Subject: Lifting transfer cart for our paint shops

We build and paint long steel frames, and need a rail cart that drives under a frame, lifts it off its stands, carries it to the next bay and sets it down. We expect to order twelve a year for our own halls and sister works. It should be a solid middle-priced machine.

The load is up to 10 t on a deck 10 m long. It lies evenly, on two cross bearers at least 1.2 m long, or on four feet at least 100 mm square, always set equally about the middle. Above the rail tops, the deck must sink to 650 mm or less and rise to at least 1,100 mm, within a minute. The lane between the stands is 2.4 m wide, and the closed booth leaves 12 m for the whole cart. Our crane lifts 8 t.

The track is straight and level: 24 kg/m rail, heads 51 mm wide, their inner faces 1,585 mm apart. We want at least 15 m/min loaded, and a stop within half a metre. Power is 380 V three-phase, by cable from a reel at one end of the track.

Solvent vapour can be explosive here: zone 1, gas group IIB, temperature class T4. Paint drips, and fitters step anywhere on the deck. The operator must stand clear, yet anyone at either end must be able to stop the cart.

Count on 20 lifts a day for 15 years. A burst hose or lost supply must not drop the load. For service, people work under the raised, empty deck, so it must be secured without trusting the lift.

The builder is a steel fabrication shop. Its lathe takes work up to 275 mm in diameter and its saw bars up to 6 m.

**Design reasoning**

**1. What the brief fixes**

With an estimated 7 t of cart, 17 t rolls on the rails. The lift carries 10 t, about 3.3 t of deck and half the lifting gear: 135 kN. Twenty lifts a day for 15 years of 300 days is 90,000 lifts, so welds near the lift must be worked out for fatigue, which is still to be done. Twelve carts a year pay for no dies: plate is laser-cut, sections are sawn, and machinery is bought.

**2. Rising from 562 to 1,222 mm**

The stroke is 660 mm. Upright single-stage cylinders lose at once: with 286 mm of dead length they would be 946 mm long when closed, under a deck that must sink below 650 mm. Scissors fit. Their inclined cylinders need only 338 mm of stroke.

A single scissor unit in the middle would leave about 4.0 m of deck overhanging at each end. Two units, with centres 3,560 mm apart, leave 2.3 m. Small fittings apart, the far unit is the near one turned end for end. Each upper fixed pin stands over its lower one, so the deck rises straight. The near deck pins locate the deck; the far ones float 8 mm each way in slide bushes, so the pin spacings of deck and chassis need not match exactly.

**3. Cylinders against the shut scissors**

The arms are 2,000 mm between end pins and work from 8 to 28 degrees. At 8 degrees the deck rises 2.26 mm per millimetre of cylinder, so each of four cylinders gives 135 × 2.26 / 4 = 76 kN. A 100 mm bore (7,854 mm²) needs 9.7 MPa. Friction, flow divider, valves and hoses bring the manifold to about 12.3 MPa; the relief valve is set to 14 MPa.

Four cylinders take 10.6 litres. At 13 L/min that is 49 s. The pump's 4 kW motor covers 13 L/min × 12.3 MPa = 2.7 kW of oil power.

The horizontal push, 76 × cos 38° = 60 kN, pulls on each foot pin. The feet therefore stand on S355 box beams of 152 × 203 × 12.7 mm. Arms are two 12.7 mm S355 plates with two bars between them. An estimated 22 kN on a roller bends the outer arm by 22 × 0.99 = 22 kN m. Over 142 cm³ that is about 155 MPa. With bearers near the deck's ends the arms reach an estimated 220 MPa, still to be tested.

**4. Holding a load when something fails**

A four-section gear divider keeps the units together in motion. At rest, a solenoid seat valve in each cylinder's own port shuts it, with a hose-burst valve behind. An inclinometer on each unit stops the lift at 0.3 degrees of difference, 10 mm of deck height.

For service, four 40 mm pins are pushed across the lower tracks from outside the side beams, behind the raised rollers. The empty deck settles less than 10 mm onto them, with about 18 kN on each. A sensor at each lock bars normal lifting, lowering and travel unless the pin is drawn back.

**5. A stiff deck that still sinks**

The crane limit would allow a plain plate about 25 mm thick. With bearers near the deck's ends it would carry 49 kN × 2.0 m = 98 kN m on 222 cm³, or 440 MPa, and yield. A 9.5 mm S355 plate lies on ribs 102 × 51 mm, with edge girders about 175 mm deep. Plate and girders together have about 576 cm³, so the same 98 kN m stresses the girders to about 170 MPa. The girders are set outward and sink beside the wheel boxes. Web and flange are each two 5 m bars, since the saw takes 6 m, joined by full-penetration butt welds.

The control box hangs beyond the chassis, where it can be opened. A 370 mm tongue on the deck roofs it against drips, and two 12.7 mm cheeks stiffen it against a fitter's step.

**6. Six wheels on a straight track**

With wheels only at the corners, side beams spanning 7.64 m would sag about 26 mm, nearly half their 56 mm over the rails. Middle wheels halve the span. They are the datum, and shim packs at the corner housings bring the other four level with them.

The lathe sets the wheel: 272 mm over the flange, 232 mm on the tread. Wheels are 42CrMo4, tempered to 350 HB. Corner axles run in pairs of 22214 spherical roller bearings.

**7. Enough pull, from one motor**

A motor at each side would need a second flameproof motor and a second reducer. One 2.2 kW brake motor instead drives both wheels of an axle through a 56:1 reducer and a floating shaft.

- Torque: 15 N m × 56 × 0.93 = 780 N m, against 1,500 for the reducer and 1,400 for the couplings.
- Pull: 780 / 0.116 = 6.7 kN. Starting 17 t at 0.1 m/s² takes 1.7 kN, plus about 2 kN of rolling resistance.
- Speed: 1,400 / 56 = 25 rpm, or 18 m/min.
- Brake: about 600 N m at the axle, 5.2 kN on the rail. That stops 17 t in 0.15 m, plus the brake's delay.

**8. Electricity among vapour**

Motors, solenoid valves, boxes, lamps and stop buttons are bought flameproof, and each order must call for IIB T4; the proximity sensors are encapsulated. The operator has a radio. One stop button sits on each end of the deck, diagonally opposite the other. Any stop cuts both motors, sets the brake and shuts all five seat valves.

Cables pass through windows in the side beams and run behind folded guards. Hoses lie in a channel and end in a free arch at each swinging barrel. Stop-button leads climb the arms in cleats, with a bow at each hinge. Copper braids bond the deck to the chassis. The trailing cable is cleated to the chassis, so the reel does not pull on the plug.

**Making**

- Chassis: S235 laser-cut plate and sawn flats, welded and painted; its cross beams, lugs and tracks are S355.
- Lift and deck: mainly S355; the deck's channels, end plates and tongue are S235. Lugs are bored first, then welded on mandrels, so no large frame needs boring for them. Arm bosses are bored after welding.
- Pins, axles, wheels and rollers: 42CrMo4, turned, hardened or tempered, and ground.
- Bearing housings: sand-cast ductile iron. Eight alike per cart justify a pattern, with 1.5 degrees of draft and 3 mm of machining stock.
- Pivots run on greased bronze bushes, rollers on dry composite ones.
- Bought: cylinders, pump, valves, divider, motors, reducer, couplings, bearings, switchgear and enclosures.

**Assembly and service**

1. Weld and paint the chassis.
2. Bolt in the corner wheel sets from below; fit middle wheels, drive, sensors and locks.
3. Lower in both scissor units; pin feet, lower rollers and cylinders, and fill the cylinders before the crane lets go.
4. Fit the power unit, control box, buffers and lamps.
5. Crane on the deck, pin it, fit the upper rollers and stop buttons, fill the tank, bleed and test.

Corner wheel sets unbolt downward. Middle axles draw inboard; the pump tray is notched for the right one. Coupling hoods lift off without moving a cable.

**Check against the brief**

- 10 t: lift force not yet shown, since 12.3 MPa, partly estimated losses, lies only 8% under the 13.3 MPa at which the relief valve starts to open. Deck stresses, estimated at up to 165 MPa in the ribs and 260 MPa in the plate on four feet, are to be tested.
- Deck length: met, 10.02 m against 10 m.
- Heights above the rail: met, 562 and 1,222 mm against 650 and 1,100 mm.
- Lift time: met by calculation, 49 s against 60 s.
- Width: met, 2.16 m over the lamps against 2.4 m.
- Length: met, 10.48 m from tongue to far stop button against 12 m.
- Mass: estimated 7.0 t against 8 t; to be weighed.
- Speed: met, 18 m/min against 15 m/min.
- Stopping distance: to be tested.
- Rails: met, about 4.5 mm of flange play each side.
- Power: met, 380 V three-phase, at most 15 A through a 32 A plug on the trailing cable.
- 90,000 lifts: not shown; the welds' fatigue, with the arms' estimated 220 MPa, is to be worked out before release, and then to be tested. The cylinder lugs and the beam wall behind them are the critical places.
- Explosion protection: electrical equipment chosen to suit; the complete cart is still to be assessed.
- Burst hose, lost supply and service locking: provided for; to be tested.
- Remote control and a stop at each end: met, by radio and two buttons.
- Drips and footsteps: provided for by the tongue and its cheeks; to be tested.
- Guard against crushing by the sinking deck: missed.
- Cost: not costed; whether the cart is middle-priced stays open until parts and shop hours are priced.

Weak spots still open: bearers near the deck's ends, 9.4 m apart, let those ends sag an estimated 50 mm; the buyer has yet to say whether the frames allow that. Only about 1 MPa lies between full-load pressure and the point where the relief valve starts to open. That pressure must be measured before release; if the valve opens, the cylinders need a larger bore and the lift time a new sum. One weak spot is accepted, since the track is level: the cart will not start on a 5% ramp, which asks 8.3 kN on top of 2 kN of rolling resistance, against 10.1 kN at peak torque.

One weak spot cannot stay: the scissors have no side skirts, so the sinking deck can crush anyone who does not keep clear. Before release, trip bars with flameproof switches that stop it at a touch must be added along the lower edges of the deck and its tongue and under the lower-hanging lifting lugs, and their stopping distance tested. Four things are still to be worked out: hinges and springs that let a bar give further, once its switch has tripped, than the deck travels in stopping from up to 16 mm/s; room for the bars over the alarm lamps, which the lowered deck clears by only 38 mm; the switches' leads to the safety relay; and a way to raise the deck off someone while a bar is still pressed. The model still lacks these trip bars and their switches.

design.py (build123d, millimetres) builds the pieces and their assembly, and ends with product, the parts list, where each made piece names the folder of its shop programs. Its other words: bodies: what moves as one, the first standing still; joins: how the copies of a body hold; joints: a tree, each at 0 in the pose drawn; stops: copies that meet at the end of a range; loops: pins that close a linkage; couples: gears, screws, belts and cables; followers: pushed along until they touch; rolls: how it runs on the floor; cables: drawn only; order: each copy with the way it comes from, and how far; show: about six seconds of the product at work; along: threaded on before the wire is fixed; carries: the load of its use; yearly: how many are made in a year; spec: the ratings, loads, sizes and flows of such a product; drives: what moves each axis; tools: tool points with their payload. Part 1 of 5:

FILE: design.py
"""Explosion-proof lifting transfer cart: 10 t on a 10 m deck, two hydraulic scissor units, six rail wheels.

x runs across the cart, y along it (control box at -y), z up. Each half is described at the near end;
the far half is the same, turned about z.
"""
import math
from collections import defaultdict

from build123d import *


# Plate stock
T3, T5, T6, T8, T10, T13, T16, T19 = 3.04, 4.76, 6.35, 7.94, 9.53, 12.7, 15.88, 19.05

# Fits, on the diameter
RUNNING = 0.06  # a pin in its bush or boss
PRESS = 0.06  # steel in steel
BUSH_PRESS, BUSH_CLOSE = 0.08, 0.07  # a bush is bored larger by what it closes when pressed in
RING_PRESS = 0.02  # m6 under a bearing's inner ring, and under a coupling hub
RING_SLIDE = 0.02  # g6 under an inner ring that stands still, and in the reducer's hollow shaft
WELD_PLAY = 0.4  # a boss or tube in a cut hole
MANDREL_PLAY = 0.3  # a fixed pin in lugs that are bored first and then welded in on a mandrel
LEAD = 1  # lead-in chamfer
EDGE_BREAK = 0.4  # on cut edges that a hand meets
SEAL_LEAD = (2, 4)  # DIN 3760: the cone that opens a seal's lip, deep and long
COARSE, FINE = {5: 0.8, 6: 1, 8: 1.25, 10: 1.5, 12: 1.75, 16: 2}, 1.5  # thread pitches
CLEAR = {5: 5.5, 6: 6.6, 8: 9, 10: 11, 12: 13.5, 16: 17.5}  # clearance holes for screws
CORE = {8: 6.8, 10: 8.5, 12: 10.3}  # tapping drills
END_THREAD, END_DRILL = 22, 28  # a tapped hole in a pin's end

# Side beams
BEAM_X, BEAM_LOW, BEAM_H, FLANGE_W = 810, 76, 254, 215.9
BEAM_TOP, SOLE = BEAM_LOW + BEAM_H, BEAM_LOW + T13  # SOLE: top of the lower flange
CHASSIS_END, BOX_BACK, MID_END = 4150, 3335, 300  # from the middle of the cart
BEAM_L, BEAM_Y = BOX_BACK - MID_END, -(BOX_BACK + MID_END) / 2
WINDOW_L, WINDOW_H, WINDOW_Z, WINDOW_YS = 260, 110, 210, (-3100, -560)
GROMMET_T, GROMMET_LIP = 2, 8
GUARD_L, GUARD_H, GUARD_D, GUARD_Y, GUARD_Z, GUARD_R = 2040, 140, 88, -1770, 228, 4

# Wheel boxes
END_W, END_H, END_LOW, END_R, END_CORNER = 280, 450, 70, 20, 40
BOX_W, BOX_TOP, BOX_FLOOR_W = 220, 515, 270
BOX_FRONT = CHASSIS_END - T16
BOX_L = BOX_FRONT - BOX_BACK - T13
SHELF_W, SEAT_LOW, WHEEL_GAP, WHEEL_GAP_L = 300, 50, 104, 150
NOTCH_L, NOTCH_H, REACH_HOLE = 76, 60, 36
GUSSET_W, GUSSET_TIP, GUSSET_H, GUSSET_KNEE = 40, 20, 150, 80
MID_W, MID_TOP, MID_TOP_W = 240, 380, 260
MID_L = 2 * (MID_END - T16)
AXLE_PLATE_W, AXLE_PLATE_LOW, AXLE_PLATE_X = 150, 58, (MID_W - T19) / 2 - T13
AXLE_TAB, TAB_PLAY = 60, 0.2  # each axle plate is tabbed into the box's top
KEEPER_WINDOW, KEEPER_WINDOW_LOW = (100, 138), 42  # in the inner cheek
BRACKET_L, BRACKET_OUT, BRACKET_DROP, BRACKET_R, BRACKET_Y, BRACKET_Z = 140, 100, 165, 8, -3420, 410
BUFFER_D, BUFFER_L, BUFFER_Z, BUFFER_STUD = 125, 85, 135, 18
BUFFER_GROOVES, BUFFER_GROOVE_W, BUFFER_WAIST = (24, 54), 9, 105

# Wheel sets
TREAD_D, WHEEL_D = 232, 272
RIM_W, WHEEL_FLANGE, HUB_W = 84, 20, 90  # the tread suits 24 kg/m rail, head 51 wide
WHEEL_Y, AXLE_Z = -3820, WHEEL_D / 2
SEAT_D, COLLAR_D, COLLAR_W, LAND_D, AXLE_HALF = 90, 100, 4, 85, 101
BEARING_BORE, BEARING_OD, BEARING_W, BEARING_X = 70, 125, 31, 78  # 22214
HOUSING_W, HOUSING_R, HOUSING_SEAT, FOOT_T = 40, 86, 140, 25
TOP_FOOT, SIDE_FOOT, TOP_BOLT, SIDE_BOLT = 130, 80, 104, 26  # from the axle
HOUSING_NECK, HOUSING_FILLET, CAST_STOCK, CAST_DRAFT, SPOT_L, SPOT_R = 45, 6, 3, 1.5, 45, 10
COVER_D, COVER_T, COVER_PCD, COVER_RECESS, COVER_THREAD = 168, 7, 146, 110, 16
SPIGOT = (HOUSING_W - BEARING_W) / 2 - 0.1  # short of the outer ring, so that the cover seats on its flange
NIPPLE_TURN = 210  # a grease nipple, turned toward the cart's end, feeds the groove in the outer ring
SET_HOLE, WASHER_T = 20, 3  # wide for M16: shim packs, drawn T3 thick, level and square each wheel
SHIM_END = HOUSING_SEAT - END_CORNER
SHIMMED = HOUSING_SEAT + T3
SHELF_Z, SEAT_Y = AXLE_Z + SHIMMED, WHEEL_Y + SHIMMED
WHEEL_KEY, SHAFT_KEY = (25, 14, 70, 9), (14, 9, 70, 5.5)  # DIN 6885: width, height, length, depth in the shaft
KEY_AIR = 0.3
AXLE_SEAL, DRIVE_SEAL = (85, 105, 10), (60, 80, 8)  # DIN 3760
CIRCLIPS = {60: (57, 2, 2.15), 70: (67, 2.5, 2.65)}  # DIN 471: groove diameter, ring thickness, groove width
IDLER_BEARING_W, IDLER_BORE, SPACER_D = 24, 112, 82  # 6214-2RS
SPACER_COLLAR_D, SPACER_COLLAR_W = IDLER_BORE - 1, 26
IDLER_SPACER_L = MID_W / 2 - T13 - T19 - HUB_W / 2 - 0.5

# Travel drive
SHAFT_D, DRIVE_END = 50, 195  # the driven axle's inner end, from the wheel's middle
REDUCER_X, REDUCER_W, REDUCER_R = 515, 140, (88, 128)  # the motor's side, the width, the radii at output and input
REDUCER_INPUT, REDUCER_EAR, EAR_T = (270, 135), (425, 225), 20  # back and up from the axle
STAGES = ((4, 78, (94, 130)), (2.8, 60, (66, 90)), (5, 102, (28, 50)))  # 56:1, from the output: ratio, the wheel's pitch radius and faces
HOLLOW_D, HOLLOW_ENDS = 70, (-10, 180)
GEAR_SHAFTS = ((HOLLOW_D, *HOLLOW_ENDS), (30, 54, 136), (30, 10, 110), (38, 8, 110))  # diameter and ends
EAR_R, TORQUE_BUSH_D, TORQUE_BUSH_OUT = 42, 50, 3  # a rubber bush lets the reducer follow its axle
TORQUE_PAD_D, TORQUE_PAD_L = 50, BEAM_X - BOX_W / 2 - REDUCER_X - REDUCER_W - TORQUE_BUSH_OUT
COUPLING_D, COUPLING_L, COUPLING_T, COUPLING_PCD = 144, 80, 12, 120
STUB_IN, STUB_COLLAR, STUB_COLLAR_D, SHAFT_SHORT = 108, 10, 60, 2
TIE_SEAT, TIE_BORE = 98, 20  # a screw through the stub draws it and the reducer onto the axle's shoulder
COUPLING_XS = (DRIVE_END - BEAM_X, REDUCER_X + HOLLOW_ENDS[0] - STUB_COLLAR - COUPLING_L)
SHAFT_TUBE_D, SHAFT_TUBE_WALL, SHAFT_COLLAR, SHAFT_PLUG = 76.2, 9.525, 35, 30
SHAFT_TUBE_L = COUPLING_XS[1] - COUPLING_XS[0] - 2 * (COUPLING_L + SHAFT_COLLAR)
SHROUD_W, SHROUD_H, SHROUD_L, SHROUD_X, SHROUD_TOP = 184, 105, 600, -78, 236  # a hood over the shaft, open below
HOOD_L, HOOD_H, HOOD_GAP = 275, 160, 2  # each coupling has its own, which reaches down to the bolt circle and comes off without moving a cable
STAY_W, STAY_L, TAB_L, STAY_XS, STAY_HOLES = 50, 230, 200, (-480, -330, 280), (170, 210)  # their brackets, from the end tie
TAB_FROM = STAY_HOLES[0] - 20
IEC_FLANGE, IEC_T, IEC_PCD, IEC_SPIGOT, IEC_SHAFT, IEC_SHAFT_L = 250, 14, 215, 180, 28, 60  # IEC 60072 FF215
TRAVEL_MOTOR, PUMP_MOTOR = (82, 400, 255), (96, 450, 130)  # frame radius, length, place of the terminal box
TERMINAL_W, TERMINAL_H, TERMINAL_UP, TERMINAL_GLAND, MOTOR_TURN = 120, 70, 60, 55, 135
MOTOR_EYE_R, MOTOR_EYE_ZS, EYE_THREAD = 160, (-125, -190), 13

# Scissor units
ARM_HALF, ARM_H, ARM_CORE = 1000, 140, 50.8  # welded from plate, since the mill can't take a tube this long
ARM_W, ARM_BAR = ARM_CORE + 2 * T13, 9.525  # the bosses keep the arms 32 apart, more than a finger
INNER_X, CENTRE_Y = 452, -1780
ANGLE, ANGLE_LOW, ANGLE_HIGH = 24.5, 8, 28
BOSS_L, BUSH_L, THRUST_T, THRUST_PLAY = 101, 48, 3, 0.5
SHIM_PACK = 4  # shim rings beside each boss, chosen between 0 and 8 to suit the frames as welded
BOSS_GAP = THRUST_T + SHIM_PACK + THRUST_PLAY
OUTER_X = INNER_X + BOSS_L + BOSS_GAP
END_PIN, END_BORE, END_BOSS = 50, 60, 82
CENTRE_PIN, CENTRE_BORE, CENTRE_BOSS, PIN_HEAD_D, PIN_HEAD_T = 60, 70, 94, 88, 10
TORQUE_TUBE_D, TORQUE_TUBE_WALL, TORQUE_TUBE_AT = 95.25, 22.225, 350
TORQUE_TUBE_L = 2 * INNER_X + ARM_W + 6
CROSS_TUBE_D, CROSS_TUBE_WALL, CROSS_TUBE_AT = 88.9, 6.35, 800
ROLLER_D, ROLLER_W, ROLLER_BORE, ROLLER_BUSH_L, ROLLER_PLAY = 93, 55, 55, 50, 0.3
ROLLER_OUT, ROLLER_PIN = BOSS_L / 2 + SHIM_PACK + THRUST_T + ROLLER_PLAY + ROLLER_W / 2, (-115, 48)  # from the arm's middle; the pin's ends from its slot
CLIP_LAND = 7  # shaft beyond a circlip's inner face
TRACK_L, TRACK_Y, TRACK_BACK = 620, -830, 130  # TRACK_BACK: from the arm's middle
TRACK_RAIL, TRACK_GAP = (60.325, 15.875), 95.25  # two flats, since a roller presses up to 22 kN down or up
TRACK_WELD, TRACK_LAND, TRACK_LAND_ENDS = 6, 10, (-165, 225)  # the rails' fillets, and the land for the outer ones between the track beams
ROLLER_RELIEF = TRACK_WELD + 2  # a chamfer that clears the inner fillets
TRACK_RISE = (TRACK_GAP - ROLLER_D) / 2  # its middle over the roller's
SENSOR_WINDOW = (66, 44)  # 13 clear of a lift sensor at any setting
LOCK_D, LOCK_PLAY, LOCK_Y, LOCK_TRAVEL, LOCK_NOSE = 40, 0.1, -854, 55, 12  # for service it slides across the track behind the raised unit's roller
SLEEVE_D, SLEEVE_L, DETENT_AT, DETENT_W, DETENT_DEPTH = 62, 115, 75, 4.15, 1
LOCK_BUSH_D, LOCK_BUSH_L, LOCK_AIR = 44, 30, 1
FEELER_D, FEELER_AT = 24, 104  # beside the pin: below 19 degrees the roller stands before the feeler, from there to the top before the pin
HANDLE_AT, LOCK_ROD_D, LOCK_STEM_D, LOCK_STEM_L, KNOB_D = (132, 42), 24, 16, 80, 32  # from the pin; the handle comes out through the side beam
LOCK_END = SLEEVE_L + LOCK_TRAVEL
LOCK_ROD_L = BEAM_X - T10 / 2 - INNER_X - TRACK_BACK - LOCK_END - T10
PLUNGER_D, PLUNGER_L, PLUNGER_BALL, PLUNGER_STROKE = 12, 22, 8, 2.5
LUG_R, LUG_REACH, LUG_PLAY = 60, 105, 1
SLIDE_D, SLIDE_FLATS, SLIDE_FLANGE_D, SLIDE_PLAY, FLOAT = 76, 64, 81, 0.4, 8  # the far deck pins float so far each way
SLIDE_L = 17.5  # it ends 1.5 short of the keeper, since the lug's plate may be 0.8 under size
FLOAT_NOSE, FLOAT_LOW, FLOAT_KEEPER = 70, 62, 11
KEEPER_L, KEEPER_W, KEEPER_PITCH, KEEPER_BITE, KEEPER_SLOT = 80, 30, 50, 5, 8.2  # after DIN 15058
PIN_TAIL, PIN_NOSE = 16, 3  # beyond the lugs
IDLER_SPAN = MID_W - 2 * T13 - PIN_NOSE - 1  # a middle axle ends just short of the outer cheek
NIPPLE_D, NIPPLE_PITCH, NIPPLE_THREAD, GREASE_CROSS, GREASE_PAST = 12, 1.5, 10, 5, 3

# Cross beams of the chassis: width, height, wall
PIVOT_BEAM, TRACK_BEAM, HOSE_CHANNEL = (152.4, 203.2, 12.7), (152.4, 50.8, 6.35), (152.4, 31.75, 6.35)
CROSS_L, TRACK_BEAM_YS = 2 * BEAM_X - T10, (-1080, -520)
BED = SOLE + TRACK_BEAM[1]  # top of the track beams
LOW_Z = BED + TRACK_RAIL[1] + ROLLER_D / 2
FOOT_Y = CENTRE_Y - ARM_HALF * math.cos(math.radians(ANGLE))
CENTRE_Z = LOW_Z + ARM_HALF * math.sin(math.radians(ANGLE))
HIGH_Z = 2 * CENTRE_Z - LOW_Z
PIVOT_FACE = FOOT_Y - LUG_REACH
HOSE_CHANNEL_L, HOSE_CHANNEL_Z = TRACK_BEAM_YS[0] - TRACK_BEAM[0] / 2 - PIVOT_FACE, 100
HOSE_BRIDGE_W, HOSE_BRIDGE_YS = 25.4, (-1450, -1750)
SENSOR_D, SENSOR_L, SENSOR_OUT = 18, 60, 21  # M18 x 1
CARRIER_L, CARRIER_W, CARRIER_PITCH, CARRIER_SET = 50, 90, 66, 11  # a lift sensor is set so far each way
LOCK_SENSOR_GAP = 2.5  # to the edge of a drawn-back lock's arm
TILT_D, TILT_H, TILT_GLAND, TILT_AT = 70, 55, (-70, 22, 38), 400  # an angle sensor on each left outer arm, so far from its foot
VANE_X, SENSOR_BRACKET, SENSOR_BRACKET_Z, SENSOR_BRACKET_HOLE = -450, (70, 90, 60), 74, 45  # the vane's line passes beside the control box

# Cylinders
RAM_X, RAM_BASE, RAM_EYE = 295, (-2620, 112), (430, 105)  # RAM_EYE: up the inner arm from the centre pin, and off its axis
RAM_BORE, RAM_ROD, RAM_TUBE, RAM_CLOSED, RAM_PIN = 100, 56, 115, 636, 40
RAM_EYE_D, RAM_EYE_W, RAM_NECK, RAM_CAP, RAM_PISTON, RAM_GLAND = 80, 60, 54, 32, 66, 68
PISTON_HUB, PISTON_TAIL, PISTON_NOSE = 80, 20, 14  # the piston is stepped at both ends, so its seal stops short of the ports
RAM_FRONT = RAM_CLOSED - RAM_NECK - 12
RAM_PORTS, RAM_PORT_OUT = (RAM_NECK + RAM_CAP + 14, RAM_FRONT - RAM_GLAND - 8), 74
RAM_LUG_R, RAM_LUG_ROOT, RAM_LUG_KNEE, ROD_LUG_R = 50, (-9, 165), (-115, 87), 74  # the root spans the pivot beam from flange to flange
PORT_D, PORT_PITCH, PORT_DEPTH, PORT_CORE, PORT_DRILL, FITTING_L, SUCTION_BORE = 21, 1.814, 15, 19, 19, 45, 15  # G1/2

# Deck
DECK_HALF, DECK_W, DECK_PLATES, DECK_PLATE_L = 5000, 2130, 6, 1670
EDGE_X, EDGE_H, EDGE_T, EDGE_FLANGE, PIN_DROP = 1010, 158.75, 12.7, 76.2, 92
EDGE_FLANGE_X, EDGE_FLANGE_T = 1023, 15.875  # set outward, it passes the wheel boxes more than a finger away
SPLICE_BEVEL, SPLICE_LAND = 30, 2  # the edge bars meet in full-penetration butt welds, their roots ground out and sealed
WEB_VEES, FLANGE_VEES = 2, 1  # a double V in the web; a single V from below in the flange, on which the web stands
DECK_UNDER = HIGH_Z + PIN_DROP
DECK_SPAN = 2 * EDGE_X - EDGE_T
DECK_CHANNEL, DECK_BEAM, STRINGER, RIB, REST_PAD = (EDGE_H, 63.5, 6.35), (101.6, EDGE_H, 7.938), (133.35, 63.5, 6.35), (101.6, 50.8, 6.35), (76.2, 50.8, 6.35)
MIDDLE_BEAM, MIDDLE_Y, JOIST, JOIST_XS = (63.5, EDGE_H, 6.35), -500, (101.6, 63.5, 6.35), [340 * k for k in range(-2, 3)]  # over the power unit
JOIST_L = -2 * (MIDDLE_Y + MIDDLE_BEAM[0])
# 10 t on two bearers 1200 long stress the ribs to 150 MPa; on four feet 100 square, the ribs to 165 and the plate to 260 (S355)
DECK_CHANNEL_YS, RIB_YS, LONG_RIB_YS = (-3200, -4250, -4510, -4770), [-1280 - 320 * k for k in range(4)], (-3520, -3880)
TRIMMER_XS = (-310, 0, 310)  # lengthwise ribs where the shut arms' ends leave no room for cross ones
TRIMMERS = {"Long trimmer": (RIB_YS[0] + RIB[0] / 2, MIDDLE_Y), "Short trimmer": (PIVOT_FACE, RIB_YS[-1] - RIB[0] / 2)}
STRINGER_X, STRINGER_L = OUTER_X + TRACK_BACK, MIDDLE_Y - PIVOT_FACE
REST_PAD_L = LOW_Z + 2 * ARM_HALF * math.sin(math.radians(ANGLE_LOW)) + PIN_DROP - EDGE_H - BEAM_TOP
REST_PLATE = (200, 63.5, T6)  # comes down on a wheel box
TONGUE_L, TONGUE_W, TONGUE_X, TONGUE_H, TONGUE_TIP, TONGUE_TAPER = 370, 760, 350, 145, 65, 120
EYE_LUG_W, EYE_LUG_H, EYE_LUG_HOLE, EYE_LUG_CORNER, EYE_LUG_Y = 100, 95, 32, 22, -1570

# Control box and its bracket
TIE, TIE_L, TIE_Z, BRACKET_ARM_X = (63.5, 63.5, 4.8), 1620, 245, 230
TIE_TOP = TIE_Z + TIE[1] / 2
MOUNT_W, MOUNT_H, CONTROL_Y, CONTROL_Z = 560, 470, -5080, 292
BRACKET_ARM_L = -CONTROL_Y - T10 - CHASSIS_END - TIE[0]
KNEE_L, KNEE_H, KNEE_TIP = 160, 130, 15
FISH_W, FISH_L, FISH_TIP = 260, 230, 50
CASE_W, CASE_H, CASE_D, CASE_WALL = 490, 390, 185, 10
RIM, CASE_RIM_T, LID_RIM_T, LID_W, LID_D, LID_SINK = (550, 470), 20, 15, 475, 97, 4
LID_PITCH, CASE_FEET, CASE_FOOT_T = (102, 108), (500, 432), 8
GLASS_W, GLASS_H, GLASS_UP, DISPLAY_PITCH, DISPLAY_Z = 240, 112, 60, 296, 65
PILOT_D, PILOT_X, READOUT, READOUT_X = 30, 50, (110, 50), -45  # behind the window
ENTRY_ZS, LARGE_ENTRY_YS, SMALL_ENTRY_YS = (117, 38), (146, 58), (-20, -92, -158)
LARGE_GLAND, SMALL_GLAND = (40, 55, 45, 26), (25, 36, 36, 15)  # thread, across flats, length, bore
FERRULE_L, EARTH_STUD, INNER_EARTH, EARTH_LUG = 45, (-260, 0, 40), (205, -165, CASE_WALL + T10), (0, 22, 9)
AERIAL_AT, AERIAL_THREAD, AERIAL_L = (-CASE_W / 2, 22, 117), 20, 170  # on the left wall
RATING_PLATE, RATING_UP = (84, 60, 1.5), -150
PANEL_W, PANEL_H, PANEL_X, PANEL_Z, PANEL_HOLES = 400, 350, -25, CASE_WALL + T10, (370, 326)
RAIL_H, RAIL_END, RAILS = 7.5, 8, ((-25, 95, 340), (42, -75, 255))  # EN 60715, 35 x 7.5: middle and length
COLD_PLATE, COLD_HOLES = (90, 180), (60, 164)  # under the inverter
DEVICES = {  # width, height, depth, row, place along it
    "Main breaker": (54, 85, 75, 0, 120), "Main contactor": (45, 80, 90, 0, 55), "Pump starter": (45, 110, 95, 0, -5),
    "Power supply": (40, 90, 100, 0, -65), "Safety relay": (23, 100, 110, 0, -115), "Thermistor relay": (23, 100, 110, 0, -145),
    "Terminal row": (110, 70, 55, 1, 65), "Radio receiver": (54, 90, 60, 1, -21), "Logic relay": (72, 90, 58, 1, -87), "Travel inverter": (90, 150, 140, 1, -175)}
JUNCTION_W, JUNCTION_D, JUNCTION_H, JUNCTION_Y, JUNCTION_PITCH, TERMINAL_BAR = 240, 100, 115, -4550, 290, (200, 66)
JUNCTION_FEED, JUNCTION_LAMP, JUNCTION_TRUNK, JUNCTION_LEADS = -28, 95, -85, (-30, 25)  # its entries
VALVE_BOX_AT, VALVE_BOX_LEADS = (-380, -300), {-1: [48 * k for k in range(-2, 3)], 1: [32 * k for k in range(-3, 4)]}  # a second one by the power unit
UPPER_LEADS, UPPER_ROW = (-80, -48, -16), 76  # its second row of entries on each side, for the angle and lock sensors
CLEAT_L, CLEAT_WALL = 30, 8
TOWING_X, TOWING_Y = -600, -4040  # the trailing cable's lane, between the vanes and the left rail, and its run behind the end tie
FAIRLEAD_BORE, FAIRLEAD_R, FAIRLEAD_FLARE, FAIRLEAD_WALL, FAIRLEAD_FOOT = 22, 80, 45, 5, (60, 100)
JUNCTION_PLATE = (500, 130)
SOCKET_X, SOCKET_Y, SOCKET_UP, SOCKET_L, PLUG_L, SOCKET_PITCH = 165, -4750, 50, 130, 130, 110
APRON_L, APRON_W, APRON_DROP, APRON_CUT, APRON_R, APRON_X = 220, 140, 110, (90, 75), 6, 280

# Lamps and stop buttons
PAD_L, PAD_W, PAD_PITCH = 130, 50, 104
LAMP_Y, LAMP_Z, LAMP_OUT, LAMP_R, LAMP_DROP, LAMP_ENTRY = -3585, 325, 80, 62, 210, (85, -10)
STOP_X, STOP_HOLE, STOP_GLAND = -570, 28, 35  # on the deck's ends, at opposite corners

# Hydraulic power unit
TRAY_W, TRAY_L, TRAY_X, TRAY_NOTCH = 880, 1000, 220, (240, 100)  # the right middle axle is drawn through the notch
TRAY_TOP, TRAY_WING = BED + T13, (325, 270)  # the wing carries the valve box
PUMP_X, PUMP_Y, PUMP_Z = 440, -130, 380  # the middle of the motor's flange
MOTOR_HEIGHT, MOTOR_FEET, MOTOR_FEET_AT, MOTOR_FOOT_T = 112, (140, 190), 140, 14  # IEC 112M
STOOL_L, STOOL_W, STOOL_R = 200, 290, 22
STOOL_H = PUMP_Z - MOTOR_HEIGHT - TRAY_TOP
BELL_L, PUMP_L, PUMP_PILOT, PUMP_PITCH, PUMP_SHAFT = 115, 95, 82.55, 106.4, 15.88  # SAE A flange
TANK_L, TANK_W, TANK_H, TANK_R, TANK_Y, TANK_EAR = 780, 330, 222, 4, 235, 40  # 59 litres to the lid, filled with 45
TANK_RIM, TANK_LIP, TANK_FEET, TANK_PITCH, RIM_THREAD, RIM_DRILL = 40, 5, (824, 280), (186, 147), 11, 14
GASKET_T, GASKET_FREE = 2, 2.5  # squeezed by a fifth
LID_TOP = TRAY_TOP + T5 + TANK_H + T19 + GASKET_T + T10
FILLER_AT, FILTER_AT, SUCTION_AT, FILLER_D = (-290, 50), (-170, -50), (300, 60), 30  # on the lid
DRAIN_AT, DRAIN_BOSS_D, DRAIN_WAY = (-320, 0), 44, 60  # under the tank, through the tray
MANIFOLD_AT, MANIFOLD_L, MANIFOLD_W, MANIFOLD_H, MANIFOLD_BOLTS = (390, -370), 190, 76.2, 88, (80, 52)  # on the tray
FILTER_TAILS, FILTER_TAIL_AT, FILTER_PORT, STRAINER_TOP, COIL_D, COIL_Z = (-48, -16, 16, 48), (-75, 36), (52, 0, 40), 30, 46, 45
HOLDING_W, HOLDING_H, HOLDING_L = 50, 44, 125  # the valve in each cylinder's piston port
SPILL_TAIL, SPILL_PIPE, TEE_BODY = 40, 6, 24  # its port relief spills through a pipe into the rod side's drain, past the burst valve
VALVE_D, VALVE_DEPTH, VALVE_NOSE, GALLERY_D, GALLERY_Z, RETURN_Z, GAUGE_D = 20, 42, 12.5, 10, 58, 20, 14
VALVE_X, GAUGE_X, INLET_X, SPILL_X = -60, -18, 18, 65  # along the manifold's top: lowering valve, gauge, the pump's port, the relief valve's way to the return
MOUTH_CONE, NOSE_CONE, CONE_ANGLE = 3.5, 2, 30  # in each cavity: the seat of the cartridge's O-ring, and the lead-in for its nose seal
NOSE_DEPTH, RELIEF_DEPTH = MANIFOLD_H - RETURN_Z + GALLERY_D / 2 + 1, VALVE_DEPTH + 18
NOSE_DRILL, NOSE_RUNOUT = VALVE_NOSE - 0.3, 0.5  # ahead of the reamer
CROSS_DRILL, GAUGE_DRILL = 11, MANIFOLD_H - GALLERY_Z + GALLERY_D / 2 + 2
RELIEF_BAR = 140  # it begins to open at 133; shut, 10 t ask 97 bar, friction 7, the divider 15, hoses and valves 4: 123 in all
PORT_RELIEF_BAR = 160  # in each holding valve: a cylinder that stays shut in lowering gives way at 126 kN and sinks with the others
DIVIDER_AT, DIVIDER_L, DIVIDER_W, DIVIDER_PITCH, DIVIDER_PORTS = (-120, -200), 260, 80, 300, (-90, -30, 30, 90)

UP = (Align.CENTER, Align.CENTER, Align.MIN)
DOWN = (Align.CENTER, Align.CENTER, Align.MAX)
FOOTED = (Align.CENTER, Align.MIN)


def roller_y(angle):
    """Where the near unit's rollers stand."""
    return FOOT_Y + 2 * ARM_HALF * math.cos(math.radians(angle))


def ram_vector(angle):
    """From a near cylinder's base pin to its rod pin."""
    c, s = math.cos(math.radians(angle)), math.sin(math.radians(angle))
    along, off = RAM_EYE
    return Vector(0, FOOT_Y + (ARM_HALF - along) * c + off * s - RAM_BASE[0], LOW_Z + (ARM_HALF + along) * s + off * c - RAM_BASE[1])


def keeper_offset(pin):
    """From a pin's axis to its keeper's screws."""
    return pin / 2 - KEEPER_BITE + KEEPER_W / 2


def corners(w, h):
    return [(i * w / 2, j * h / 2) for i in (-1, 1) for j in (-1, 1)]


def bolt_circle(d, count=4, start=45):
    return [(d / 2 * math.cos(math.radians(start + 360 * k / count)), d / 2 * math.sin(math.radians(start + 360 * k / count))) for k in range(count)]


def border(pitch, across, down):
    """The outermost places of a grid."""
    return [((i - (across - 1) / 2) * pitch[0], (j - (down - 1) / 2) * pitch[1]) for i in range(across) for j in range(down) if i in (0, across - 1) or j in (0, down - 1)]


def device_place(name):
    x, y, _ = RAILS[DEVICES[name][3]]
    return Pos(x + DEVICES[name][4], y, PANEL_Z + T6 + RAIL_H)


def keeper_holes(pin, turn=0, out=0):
    """A keeper's two screws, on the +y side of the pin, then turned about it."""
    spots = [Vector(i * KEEPER_PITCH / 2, keeper_offset(pin) + out).rotate(Axis.Z, turn) for i in (-1, 1)]
    return [(p.X, p.Y) for p in spots]


LID_SCREWS, TANK_SCREWS = border(LID_PITCH, 6, 5), border(TANK_PITCH, 5, 3)
ROD_LUG_TUBE = (RAM_EYE[0] - TORQUE_TUBE_AT, -RAM_EYE[1])  # the torque tube, from the rod pin
# A lift sensor trips on the leading edge of the roller's face: at the top, and one degree above the rest pads, from where the deck settles for three seconds.
SENSOR_YS = [round(roller_y(angle) + i * (ROLLER_D / 2 - ROLLER_RELIEF)) for angle, i in ((ANGLE_LOW + 1, 1), (ANGLE_HIGH, -1))]
CARRIER_SCREWS = [(0, i * CARRIER_PITCH / 2) for i in (-1, 1)]
LOCK_ROD_AT = Vector(LOCK_Y, LOW_Z + TRACK_RISE) + HANDLE_AT
STUB_KEYS = (COUPLING_L / 2, COUPLING_L + STUB_COLLAR + STUB_IN / 2)
BASE_KEEPER_TURN, ROD_KEEPER_TURN = 75, 217
HOUSING_NIPPLE = Rot(0, 0, NIPPLE_TURN) * Location((HOUSING_R, 0, 0), (0, 90, 0))
LOWERING_SEAT, RELIEF_SEAT = Pos(VALVE_X, 0, MANIFOLD_H), Location((MANIFOLD_L / 2, 0, GALLERY_Z), (0, 90, 0))
MANIFOLD_MOUTHS = {"pump": Pos(INLET_X, 0, MANIFOLD_H), "top plug": Pos(SPILL_X, 0, MANIFOLD_H), "end plug": Location((MANIFOLD_L / 2, 0, RETURN_Z), (0, 90, 0)),
                   "divider": Location((-MANIFOLD_L / 2, 0, GALLERY_Z), (0, -90, 0)), "filter": Location((-MANIFOLD_L / 2, 0, RETURN_Z), (0, -90, 0))}


# ---------------------------------------------------------------- stock shapes

def plate(w, h, t, holes=(), d=0):
    with BuildPart() as part:
        Box(w, h, t, align=UP)
        if holes:
            with Locations(*holes):
                Hole(d / 2)
    return part.part


def broken(blank):
    """A flat blank with its outline's edges broken on both faces."""
    with BuildPart() as part:
        add(blank)
        faces = part.faces().sort_by(Axis.Z)
        chamfer(faces[0].outer_wire().edges() + faces[-1].outer_wire().edges(), EDGE_BREAK)
    return part.part


def vee_depth(t, vees):
    return (t - SPLICE_LAND) / vees


def edge_bar(length, w, t, vees):
    """Flat bar along x. Its -x end is broken; its +x end is bevelled for the splice, from below or from both faces."""
    with BuildPart() as part:
        Box(length, w, t, align=UP)
        chamfer(part.edges().filter_by(Axis.Y).group_by(Axis.X)[0], EDGE_BREAK)
        end = part.faces().sort_by(Axis.X)[-1]
        chamfer(end.edges().filter_by(Axis.Y).sort_by(Axis.Z)[:vees], vee_depth(t, vees), angle=SPLICE_BEVEL, reference=end)
    return part.part


def tube_corner(wall):
    return 1.5 * wall


def box_tube(section, length):
    """Along x, about its middle."""
    w, h, wall = section
    with BuildPart() as part:
        with BuildSketch(Plane.YZ):
            RectangleRounded(w, h, tube_corner(wall))
            RectangleRounded(w - 2 * wall, h - 2 * wall, tube_corner(wall) - wall, mode=Mode.SUBTRACT)
        extrude(amount=length / 2, both=True)
    return part.part


def round_tube(d, wall, length):
    with BuildPart() as part:
        with BuildSketch(Plane.YZ):
            Circle(d / 2)
            Circle(d / 2 - wall, mode=Mode.SUBTRACT)
        extrude(amount=length / 2, both=True)
    return part.part


def channel(section, length):
    """Along x, its back on z = 0."""
    w, h, wall = section
    with BuildPart() as part:
        with BuildSketch(Plane.YZ):
            Rectangle(w, h, align=FOOTED)
            with Locations((0, wall)):
                Rectangle(w - 2 * wall, h, align=FOOTED, mode=Mode.SUBTRACT)
        extrude(amount=length / 2, both=True)
    return part.part


def folded_u(w, h, t, r, length):
    """Sheet folded up at both sides, along x, its back on z = 0."""
    with BuildPart() as part:
        with BuildSketch(Plane.YZ) as profile:
            Rectangle(w, h, align=FOOTED)
            with Locations((0, t)):
                Rectangle(w - 2 * t, h, align=FOOTED, mode=Mode.SUBTRACT)
            fillet(profile.vertices().group_by(Axis.Y)[1], r)
            fillet(profile.vertices().group_by(Axis.Y)[0], r + t)
        extrude(amount=length / 2, both=True)
    return part.part


def long_guard(w, h, length):
    """A folded guard with its cut edges broken."""
    with BuildPart() as part:
        add(folded_u(w, h, T3, GUARD_R, length))
        cut = part.faces().filter_by(Plane.YZ) + part.faces().group_by(Axis.Z)[-1]
        chamfer([edge for face in part.faces() if face not in cut for edge in face.edges() if edge in cut.edges()], EDGE_BREAK)
    return part.part


def folded_l(w, h, t, r, length):
    """Sheet folded once, along x: one leg runs to +y, the other to +z."""
    with BuildPart() as part:
        with BuildSketch(Plane.YZ) as profile:
            Polygon((0, 0), (w, 0), (w, t), (t, t), (t, h), (0, h), align=None)
            fillet(profile.vertices().sort_by_distance((t, t, 0))[0], r)
            fillet(profile.vertices().sort_by_distance((0, 0, 0))[0], r + t)
        extrude(amount=length / 2, both=True)
    return part.part


def ring(d, bore, length, lead=LEAD):
    with BuildPart() as part:
        Cylinder(d / 2, length, align=UP)
        Hole(bore / 2)
        if lead:
            chamfer(part.edges().filter_by(GeomType.CIRCLE), lead)
    return part.part


def stepped_shaft(start, *steps):
    """Along z from start; each step is a diameter and the z where it ends. Both ends are chamfered."""
    with BuildPart() as part:
        for d, end in steps:
            with Locations((0, 0, start)):
                Cylinder(d / 2, end - start, align=UP)
            start = end
        rims = part.edges().filter_by(GeomType.CIRCLE).sort_by(Axis.Z)
        chamfer([rims[0], rims[-1]], LEAD)
    return part.part


def clip_groove(d, z, way=1):
    """The groove of a DIN 471 circlip that bears at z."""
    floor, _, width = CIRCLIPS[d]
    return Pos(0, 0, min(z, z + way * width)) * ring(d + 2, floor, width, 0)


def key_seat(key, d, z):
    """The pocket of a DIN 6885 key on a shaft's +x side."""
    w, _, length, depth = key
    with BuildPart() as part:
        with BuildSketch(Plane.YZ.offset(d / 2 - depth)):
            with Locations((0, z)):
                SlotOverall(length, w, rotation=90)
        extrude(amount=depth + 1)
    return part.part


def end_thread(d, z, way=1):
    """The tapped hole in a pin's end at z, which faces that way."""
    with BuildPart() as part:
        with Locations(Plane((0, 0, z), z_dir=(0, 0, way))):
            Cylinder(d / 2, END_THREAD, align=DOWN)
            Cylinder(CORE[d] / 2, END_DRILL, align=DOWN)
    return part.part


def keyway_top(key, d):
    return d / 2 - key[3] + key[1] + KEY_AIR


# ---------------------------------------------------------------- chassis

def make_beam_flange():
    return plate(BEAM_L, FLANGE_W, T13)


def make_beam_web():
    with BuildPart() as part:
        with BuildSketch():
            Rectangle(BEAM_L, BEAM_H - 2 * T13, align=FOOTED)
            with Locations(*[(y - BEAM_Y, WINDOW_Z - SOLE) for y in WINDOW_YS]):
                SlotOverall(WINDOW_L, WINDOW_H, mode=Mode.SUBTRACT)  # conduits pass here
            with Locations(LOCK_ROD_AT - (BEAM_Y, SOLE)):
                Circle(CLEAR[LOCK_STEM_D] / 2, mode=Mode.SUBTRACT)  # guides the lock's handle
        extrude(amount=T10)
    return part.part


def make_cable_guard():
    return long_guard(GUARD_H, GUARD_D, GUARD_L)


def make_end_plate():
    with BuildPart() as part:
        with BuildSketch() as outline:
            Rectangle(END_W, END_H, align=FOOTED)
            chamfer(outline.vertices().group_by(Axis.Y)[0], END_CORNER)
            fillet(outline.vertices().group_by(Axis.Y)[-1], END_R)
        extrude(amount=T16)
        with Locations((0, BUFFER_Z - END_LOW)):
            Hole(16 / 2)  # M16 for the buffer
    return broken(part.part)


def make_box_cheek():
    """Its origin lies on the axle."""
    front, cut_x, cut_y = -BOX_FRONT - WHEEL_Y, SHIMMED + T16, SHIMMED + T16
    low, high = SOLE - AXLE_Z, BOX_TOP - T13 - AXLE_Z
    with BuildPart() as part:
        with BuildSketch():
            Polygon((front, cut_y), (cut_x, cut_y), (cut_x, low), (front + BOX_L, low), (front + BOX_L, high), (front, high), align=None)
            with Locations((-TOP_BOLT, cut_y)):
                RectangleRounded(NOTCH_L, 2 * NOTCH_H, 10, mode=Mode.SUBTRACT)  # a spanner reaches the housing's nut
        extrude(amount=T13)
    return part.part


def make_box_top():
    return broken(plate(BOX_W, BOX_L, T13))


def make_box_back():
    with BuildPart() as part:
        with BuildSketch():
            Rectangle(BOX_W, BOX_TOP - BEAM_LOW, align=FOOTED)
            with Locations(*[(i * BEARING_X, AXLE_Z - SIDE_BOLT - BEAM_LOW) for i in (-1, 1)]):
                Circle(REACH_HOLE / 2, mode=Mode.SUBTRACT)  # a socket reaches the seat's bolts
        extrude(amount=T13)
    return broken(part.part)


def make_box_floor():
    return broken(plate(BOX_FLOOR_W, -SEAT_Y - T16 - BOX_BACK - T13, T13))


def make_bearing_shelf():
    """Its origin lies over the axle."""
    with BuildPart() as part:
        with BuildSketch():
            with Locations((0, -BOX_FRONT - WHEEL_Y)):
                Rectangle(SHELF_W, BOX_FRONT + SEAT_Y + T16, align=FOOTED)
            RectangleRounded(WHEEL_GAP, WHEEL_GAP_L, 10, mode=Mode.SUBTRACT)  # clears the wheel
            with Locations(*[(i * BEARING_X, -TOP_BOLT) for i in (-1, 1)]):
                Circle(SET_HOLE / 2, mode=Mode.SUBTRACT)
        extrude(amount=T16)
    return broken(part.part)


def make_bearing_seat():
    """Its origin lies behind the axle."""
    with BuildPart() as part:
        with BuildSketch():
            with Locations((0, SEAT_LOW - AXLE_Z)):
                Rectangle(SHELF_W, SHELF_Z - SEAT_LOW, align=FOOTED)
                RectangleRounded(WHEEL_GAP, 2 * WHEEL_GAP_L, 10, mode=Mode.SUBTRACT)  # clears the wheel
            with Locations(*[(i * BEARING_X, -SIDE_BOLT) for i in (-1, 1)]):
                Circle(SET_HOLE / 2, mode=Mode.SUBTRACT)
        extrude(amount=T16)
    return broken(part.part)


def make_shelf_gusset():
    with BuildPart() as part:
        with BuildSketch():
            Polygon((0, 0), (GUSSET_W, 0), (GUSSET_W, GUSSET_KNEE), (GUSSET_TIP, GUSSET_H), (0, GUSSET_H), align=None)
        extrude(amount=T13)
    return part.part


def make_side_bracket():
    return folded_l(BRACKET_OUT, BRACKET_DROP, T6, BRACKET_R, BRACKET_L)


def make_torque_pad():
    with BuildPart() as part:
        add(stepped_shaft(0, (TORQUE_PAD_D, TORQUE_PAD_L)))
        Hole(16 / 2)  # M16
    return part.part


def make_middle_end():
    return broken(plate(END_W, MID_TOP - BEAM_LOW, T16))


def make_middle_top():
    """The axle plates' tabs are welded into its slots and ground flush."""
    with BuildPart() as part:
        with BuildSketch():
            Rectangle(MID_TOP_W, MID_L)
            with GridLocations(2 * AXLE_PLATE_X, 0, 2, 1):
                Rectangle(T19 + WELD_PLAY, AXLE_TAB + TAB_PLAY, mode=Mode.SUBTRACT)
        extrude(amount=T13)
    return broken(part.part)


def make_middle_outer_cheek():
    """Its origin lies on the axle."""
    with BuildPart() as part:
        with BuildSketch():
            with Locations((0, BEAM_LOW - AXLE_Z)):
                Rectangle(MID_L, MID_TOP - T13 - BEAM_LOW, align=FOOTED)
        extrude(amount=T13)
    return broken(part.part)


def make_middle_inner_cheek():
    """Through its window the keeper bears on the axle plate itself."""
    with BuildPart() as part:
        add(make_middle_outer_cheek())
        with BuildSketch():
            with Locations((0, -KEEPER_WINDOW_LOW)):
                RectangleRounded(*KEEPER_WINDOW, END_R, align=FOOTED)
        extrude(amount=T13, mode=Mode.SUBTRACT)
    return part.part


def make_axle_plate():
    """Its x points up. Shoulder and tab locate the bore from the box's top; each box is welded alone, round a mandrel 260 long that leaves through the inner cheek.

    The middle wheels are then the datum to which the four corner wheels are shimmed.
    """
    shoulder = MID_TOP - T13 - AXLE_Z
    with BuildPart() as part:
        with BuildSketch() as outline:
            with Locations((shoulder, 0)):
                Rectangle(shoulder + AXLE_PLATE_LOW, AXLE_PLATE_W, align=(Align.MAX, Align.CENTER))
                Rectangle(2 * T13, AXLE_TAB)
            fillet(outline.vertices().group_by(Axis.X)[0], 10)
        extrude(amount=T19)
        Hole((BEARING_BORE + MANDREL_PLAY) / 2)
        chamfer(part.edges(Select.LAST).filter_by(GeomType.CIRCLE), LEAD)
        with Locations(*keeper_holes(BEARING_BORE, -90)):
            Hole(10 / 2)  # M10, in one set-up with the bore
    return part.part


def make_pivot_beam():
    return box_tube(PIVOT_BEAM, CROSS_L)


def make_track_beam():
    return box_tube(TRACK_BEAM, CROSS_L)


def make_hose_channel():
    return channel(HOSE_CHANNEL, HOSE_CHANNEL_L)


def make_hose_bridge():
    return plate(HOSE_CHANNEL[0], HOSE_BRIDGE_W, T6)


def make_pivot_lug():
    """Its root at -x runs on to the beam's flange at -y; under the deck, the edge at -y is welded to the plate"""
    with BuildPart() as part:
        with BuildSketch() as outline:
            with Locations((-LUG_REACH, -PIN_DROP)):
                Rectangle(LUG_REACH + LUG_R, PIN_DROP + LUG_R, align=Align.MIN)
            fillet(outline.vertices().sort_by_distance((LUG_R, LUG_R, 0))[0], LUG_R)
        extrude(amount=T19)
        Hole((END_PIN + MANDREL_PLAY) / 2)
        chamfer(part.edges(Select.LAST).filter_by(GeomType.CIRCLE), LEAD)
        with Locations(*keeper_holes(END_PIN)):
            Hole(10 / 2)  # M10
    return part.part


def make_float_lug():
    """Welded to the deck beam at -x and to the deck plate at -y; a slide bush runs in its window."""
    with BuildPart() as part:
        with BuildSketch() as outline:
            with Locations((-LUG_REACH, -PIN_DROP)):
                Rectangle(LUG_REACH + FLOAT_NOSE, PIN_DROP + FLOAT_LOW, align=Align.MIN)
            fillet(outline.vertices().sort_by_distance((FLOAT_NOSE, FLOAT_LOW, 0))[0], END_R)
            RectangleRounded(SLIDE_D + 2 * FLOAT, SLIDE_FLATS + SLIDE_PLAY, 10, mode=Mode.SUBTRACT)
        extrude(amount=T19)
        with Locations(*keeper_holes(END_PIN, out=FLOAT_KEEPER)):
            Hole(10 / 2)  # M10
    return part.part


def make_cylinder_lug():
    root, (low, high) = PIVOT_FACE - RAM_BASE[0], RAM_LUG_ROOT
    with BuildPart() as part:
        with BuildSketch():
            with BuildLine():
                nose = CenterArc((0, 0), RAM_LUG_R, -103, 176)
                Polyline(nose @ 1, RAM_LUG_KNEE, (root, high), (root, low), nose @ 0)
            make_face()
        extrude(amount=T19, dir=(0, 0, 1))
        Hole((RAM_PIN + MANDREL_PLAY) / 2)
        chamfer(part.edges(Select.LAST).filter_by(GeomType.CIRCLE), LEAD)
        with Locations(*keeper_holes(RAM_PIN, BASE_KEEPER_TURN)):
            Hole(10 / 2)  # M10
    return part.part


def link_outline(r0, r1, centre):
    """Two circles, one at the origin, and their common tangents."""
    way = math.degrees(math.atan2(centre[1], centre[0]))
    spread = 90 + math.degrees(math.asin((r1 - r0) / math.hypot(*centre)))
    with BuildSketch() as outline:
        with BuildLine():
            small = CenterArc((0, 0), r0, way + spread, 360 - 2 * spread)
            large = CenterArc(centre, r1, way - spread, 2 * spread)
            Line(small @ 1, large @ 0)
            Line(large @ 1, small @ 0)
        make_face()
    return outline.sketch


def make_rod_lug():
    with BuildPart() as part:
        extrude(link_outline(RAM_LUG_R, ROD_LUG_R, ROD_LUG_TUBE), T19, dir=(0, 0, 1))
        Hole((RAM_PIN + MANDREL_PLAY) / 2)
        chamfer(part.edges(Select.LAST).filter_by(GeomType.CIRCLE), LEAD)
        with Locations(ROD_LUG_TUBE):
            Hole((TORQUE_TUBE_D + WELD_PLAY) / 2)
        with Locations(*keeper_holes(RAM_PIN, ROD_KEEPER_TURN)):
            Hole(10 / 2)  # M10
    return part.part


def make_track():
    """The track's back. Its two rails are clamped on gauge blocks and fillet-welded to it inside and out."""
    height, (start, end) = TRACK_GAP + 2 * TRACK_RAIL[1], TRACK_LAND_ENDS
    with BuildPart() as part:
        with BuildSketch():
            Rectangle(TRACK_L, height)
            with Locations(((start + end) / 2, 0)):
                Rectangle(end - start, height + 2 * TRACK_LAND)
        extrude(amount=T16)
    return broken(part.part)


def make_track_rail():
    return plate(TRACK_L, *TRACK_RAIL)


def make_sensor_track():
    sensors = [(y - TRACK_Y, 0) for y in SENSOR_YS]
    with BuildPart() as part:
        add(make_track())
        with BuildSketch():
            with Locations(*sensors):
                SlotOverall(*SENSOR_WINDOW)
            for along, d in ((0, LOCK_BUSH_D), (FEELER_AT, FEELER_D)):
                with Locations((LOCK_Y + along - TRACK_Y, 0)):
                    Circle(d / 2 + LOCK_AIR)
        extrude(amount=T16, mode=Mode.SUBTRACT)
        with Locations(*sensors), Locations(*CARRIER_SCREWS):
            Hole(8 / 2)  # M8
    return part.part


def make_sensor_carrier():
    with BuildPart() as part:
        with BuildSketch():
            RectangleRounded(CARRIER_L, CARRIER_W, 5)
            with Locations(*CARRIER_SCREWS):
                SlotCenterToCenter(2 * CARRIER_SET, CLEAR[8], mode=Mode.SUBTRACT)
        extrude(amount=T6)
        Hole(SENSOR_D / 2)  # M18 x 1
    return part.part


def make_sensor_bracket():
    w, h, length = SENSOR_BRACKET
    with BuildPart() as part:
        add(folded_l(w, h, T6, BRACKET_R, length))
        with Locations((0, SENSOR_BRACKET_HOLE)):
            Hole(SENSOR_D / 2)  # M18 x 1
    return part.part

def make_lock_sleeve():
    with BuildPart() as part:
        add(ring(SLEEVE_D, LOCK_BUSH_D, SLEEVE_L))  # H7 for the bushes
        with Locations(Location((0, SLEEVE_D / 2, DETENT_AT), (-90, 0, 0))):
            Hole(PLUNGER_D / 2, SLEEVE_D / 2)  # M12
    return part.part


def make_lock_pin():
    """As it lies drawn back, z = 0 at the track's back; the plunger's ball catches in a groove at each end of its travel."""
    with BuildPart() as part:
        add(stepped_shaft(-LOCK_NOSE, (LOCK_D - LOCK_PLAY, LOCK_END)))
        with Locations(*[(0, 0, DETENT_AT + z - DETENT_W / 2) for z in (0, LOCK_TRAVEL)]):
            add(ring(LOCK_D + 2, LOCK_D - 2 * DETENT_DEPTH, DETENT_W, 0), mode=Mode.SUBTRACT)
        add(end_thread(8, LOCK_END), mode=Mode.SUBTRACT)
    return part.part


def make_lock_feeler():
    """It goes in with the pin, so the lock can't be set on the wrong side of a lowered unit's roller."""
    with BuildPart() as part:
        add(stepped_shaft(-LOCK_NOSE, (FEELER_D, LOCK_END)))
        add(end_thread(8, LOCK_END), mode=Mode.SUBTRACT)
    return part.part


def make_lock_arm():
    """Its origin lies on the pin; it carries the feeler and the handle."""
    screws = [(0, 0), (FEELER_AT, 0), HANDLE_AT]
    with BuildPart() as part:
        with BuildSketch():
            Polygon(*screws, align=None)
            offset(amount=LOCK_D / 2)
            with Locations(*screws):
                Circle(10 / 2, mode=Mode.SUBTRACT)  # wide for M8, so that feeler and handle find their holes
        extrude(amount=T10)
    return part.part


def make_lock_rod():
    """Its shoulder meets the beam's web when the pin is drawn back."""
    with BuildPart() as part:
        add(stepped_shaft(0, (LOCK_ROD_D, LOCK_ROD_L), (LOCK_STEM_D, LOCK_ROD_L + LOCK_STEM_L)))
        add([end_thread(8, 0, -1), end_thread(8, LOCK_ROD_L + LOCK_STEM_L)], mode=Mode.SUBTRACT)
    return part.part


def make_end_tie():
    return box_tube(TIE, TIE_L)


def make_tie_cap():
    with BuildPart() as part:
        with BuildSketch():
            RectangleRounded(TIE[0] - 3, TIE[1] - 3, 6)
        extrude(amount=T5)
    return part.part


def make_bracket_arm():
    return box_tube(TIE, BRACKET_ARM_L)


def make_bracket_knee():
    with BuildPart() as part:
        with BuildSketch():
            Polygon((0, 0), (0, -KNEE_H), (KNEE_TIP, -KNEE_H), (KNEE_L, -KNEE_TIP), (KNEE_L, 0), align=None)
        extrude(amount=T8)
    return part.part


def make_tie_gusset():
    with BuildPart() as part:
        with BuildSketch():
            Polygon((0, 0), (FISH_W / 2, 0), (FISH_W / 2, -FISH_TIP), (FISH_TIP / 2, -FISH_L), (0, -FISH_L), align=None)
            mirror(about=Plane.YZ)
        extrude(amount=T8, dir=(0, 0, 1))
    return part.part


def make_mounting_plate():
    return broken(plate(MOUNT_W, MOUNT_H, T10, corners(*CASE_FEET), CLEAR[10]))


def make_junction_plate():
    return broken(plate(*JUNCTION_PLATE, T5, [(i * JUNCTION_PITCH / 2, 0) for i in (-1, 1)], CLEAR[8]))


def make_socket_apron():
    with BuildPart() as part:
        add(folded_l(APRON_W, APRON_DROP, T5, APRON_R, APRON_L))
        with BuildSketch(Plane.XZ):
            Polygon((-APRON_L / 2, APRON_DROP), (-APRON_L / 2, APRON_DROP - APRON_CUT[1]), (APRON_CUT[0] - APRON_L / 2, APRON_DROP), align=None)
        extrude(amount=-T5, mode=Mode.SUBTRACT)
        with Locations((0, APRON_X - SOCKET_X)), GridLocations(SOCKET_PITCH, 0, 2, 1):
            Hole(CLEAR[8] / 2)
    return part.part


def make_device_pad():
    return plate(PAD_L, PAD_W, T13, [(i * PAD_PITCH / 2, 0) for i in (-1, 1)], 8)


# ---------------------------------------------------------------- wheel sets and travel drive

def wheel_blank():
    """About z, the flange toward +z."""
    half, tread, flange = RIM_W / 2, TREAD_D / 2, WHEEL_D / 2
    with BuildPart() as part:
        with BuildSketch(Plane.XZ):
            Polygon((0, -half), (tread - 3, -half), (tread, 3 - half), (tread, half - WHEEL_FLANGE - 2), (tread + 2, half - WHEEL_FLANGE),
                    (flange - 2, half - WHEEL_FLANGE + 2), (flange, half - WHEEL_FLANGE + 4), (flange, half - 2), (flange - 2, half), (0, half), align=None)
        revolve(axis=Axis.Z)
    return part.part


def make_wheel():
    with BuildPart() as part:
        add(wheel_blank())
        Hole(SEAT_D / 2)
        chamfer(part.edges(Select.LAST).filter_by(GeomType.CIRCLE), LEAD)
        Box(keyway_top(WHEEL_KEY, SEAT_D), WHEEL_KEY[0], RIM_W, align=(Align.MIN, Align.CENTER, Align.CENTER), mode=Mode.SUBTRACT)
    return part.part


def seal_land(d, z0, z1):
    """From z0 to its free end at z1, which is coned."""
    deep, long = SEAL_LEAD
    with BuildPart() as part:
        with BuildSketch(Plane.XZ):
            Polygon((0, z0), (d / 2, z0), (d / 2, z1 - math.copysign(long, z1)), (d / 2 - deep, z1), (0, z1), align=None)
        revolve(axis=Axis.Z)
    return part.part


def axle(*extension):
    shoulder, journal = BEARING_X - BEARING_W / 2, BEARING_BORE + RING_PRESS
    with BuildPart() as part:
        add(stepped_shaft(-AXLE_HALF, (journal, -RIM_W / 2), (SEAT_D + PRESS, RIM_W / 2), (COLLAR_D, RIM_W / 2 + COLLAR_W), (journal, AXLE_HALF), *extension))
        for way in (-1, 1):
            add(seal_land(LAND_D, 0, way * shoulder))
            add(clip_groove(BEARING_BORE, way * (shoulder + BEARING_W), way), mode=Mode.SUBTRACT)
        add(key_seat(WHEEL_KEY, SEAT_D, 0), mode=Mode.SUBTRACT)
    return part.part


def make_trailing_axle():
    return axle()


def drive_axle(end_d):
    with BuildPart() as part:
        add([axle((end_d, DRIVE_END)), seal_land(DRIVE_SEAL[0], AXLE_HALF, DRIVE_END - COUPLING_L)])
        chamfer(part.edges().filter_by(GeomType.CIRCLE).filter_by_position(Axis.Z, AXLE_HALF - 0.1, AXLE_HALF + 0.1).sort_by(SortBy.RADIUS)[-1], LEAD)
        add(key_seat(SHAFT_KEY, SHAFT_D, DRIVE_END - COUPLING_L / 2), mode=Mode.SUBTRACT)
    return part.part


def make_driven_axle():
    return drive_axle(SHAFT_D + RING_PRESS)


def make_reducer_axle():
    with BuildPart() as part:
        add(drive_axle(SHAFT_D - RING_SLIDE))
        add(end_thread(12, DRIVE_END), mode=Mode.SUBTRACT)
    return part.part


def housing_casting(stock):
    """The L-shaped housing with its draft from z = 0, and stock on both faces and both seats."""
    seat, inside = HOUSING_SEAT + CAST_STOCK, HOUSING_SEAT - FOOT_T - CAST_STOCK
    with BuildPart() as part:
        with BuildSketch() as outline:
            Circle(HOUSING_R)
            Polygon((-TOP_FOOT, seat), (-TOP_FOOT, inside), (-HOUSING_NECK, inside), (-HOUSING_NECK, 0), (0, 0), (0, 10), (inside, 10), (inside, -SIDE_FOOT),
                    (seat, -SIDE_FOOT), (seat, seat - END_CORNER), (seat - END_CORNER, seat), align=None)
            fillet([v for v in outline.vertices() if abs(v.Y) > 1], HOUSING_FILLET)
        extrude(amount=HOUSING_W / 2 + stock, taper=CAST_DRAFT)
        mirror(about=Plane.XY)
    return part.part


def make_bearing_housing():
    with BuildPart() as part:
        add(housing_casting(0))
        split(bisect_by=Plane.YZ.offset(HOUSING_SEAT), keep=Keep.BOTTOM)
        split(bisect_by=Plane.XZ.offset(-HOUSING_SEAT), keep=Keep.TOP)
        with BuildSketch():  # the bolt's head bears here
            with Locations((-TOP_FOOT, HOUSING_SEAT - FOOT_T - SPOT_R)):
                SlotCenterToCenter(2 * SPOT_L, 2 * SPOT_R)
        extrude(amount=HOUSING_W, both=True, mode=Mode.SUBTRACT)
        Hole(BEARING_OD / 2)  # H7
        chamfer(part.edges(Select.LAST).filter_by(GeomType.CIRCLE), LEAD)
        with PolarLocations(COVER_PCD / 2, 4, 45):
            Hole(6.8 / 2)
            with Locations((0, 0, HOUSING_W / 2), (0, 0, -HOUSING_W / 2)):
                Hole(8 / 2, COVER_THREAD)  # M8
        with Locations(Location((-TOP_BOLT, HOUSING_SEAT, 0), (-90, 0, 0))):
            Hole(CLEAR[16] / 2, FOOT_T + 5)
        with Locations(Location((HOUSING_SEAT, -SIDE_BOLT, 0), (0, 90, 0))):
            Hole(16 / 2, FOOT_T + 5)  # M16
        with Locations(HOUSING_NIPPLE):
            Hole(NIPPLE_D / 2, NIPPLE_THREAD)  # M12 x 1.5
            Hole((NIPPLE_D - NIPPLE_PITCH) / 2, HOUSING_R / 2)
    return part.part


def housing_shim(foot, bolt):
    """A pack of leaves, drawn as one; the open slot lets them in and out round the slackened bolt"""
    with BuildPart() as part:
        with BuildSketch():
            with Locations((-foot, 0)):
                Rectangle(foot + SHIM_END, HOUSING_W, align=(Align.MIN, Align.CENTER))
            with Locations((-bolt, HOUSING_W / 2)):
                SlotCenterToCenter(HOUSING_W, CLEAR[16], rotation=90, mode=Mode.SUBTRACT)
        extrude(amount=T3)
    return part.part


def make_shelf_shim():
    return housing_shim(TOP_FOOT, TOP_BOLT)


def make_seat_shim():
    return housing_shim(SIDE_FOOT, SIDE_BOLT)


def cover(crown, bore, recess=SPIGOT + 5):
    """The flange bears on z = 0; the spigot below it locates the bearing's outer ring."""
    with BuildPart() as part:
        add(stepped_shaft(-SPIGOT, (BEARING_OD - 0.1, 0), (COVER_D, COVER_T), (BEARING_OD, crown)))
        with Locations((0, 0, -SPIGOT)):
            Cylinder(COVER_RECESS / 2, recess, align=UP, mode=Mode.SUBTRACT)
        if bore:
            Hole(bore / 2)  # H8 for the seal
            chamfer(part.edges(Select.LAST).filter_by(GeomType.CIRCLE).sort_by(Axis.Z)[-1], LEAD / 2)
        with PolarLocations(COVER_PCD / 2, 4, 45):
            Hole(CLEAR[8] / 2)
    return part.part


def make_seal_cover():
    return cover(AXLE_SEAL[2], AXLE_SEAL[1], 1)


def make_blind_cover():
    return cover(COVER_T + 7, 0)


def make_drive_cover():
    return cover(COVER_T + 7, DRIVE_SEAL[1])
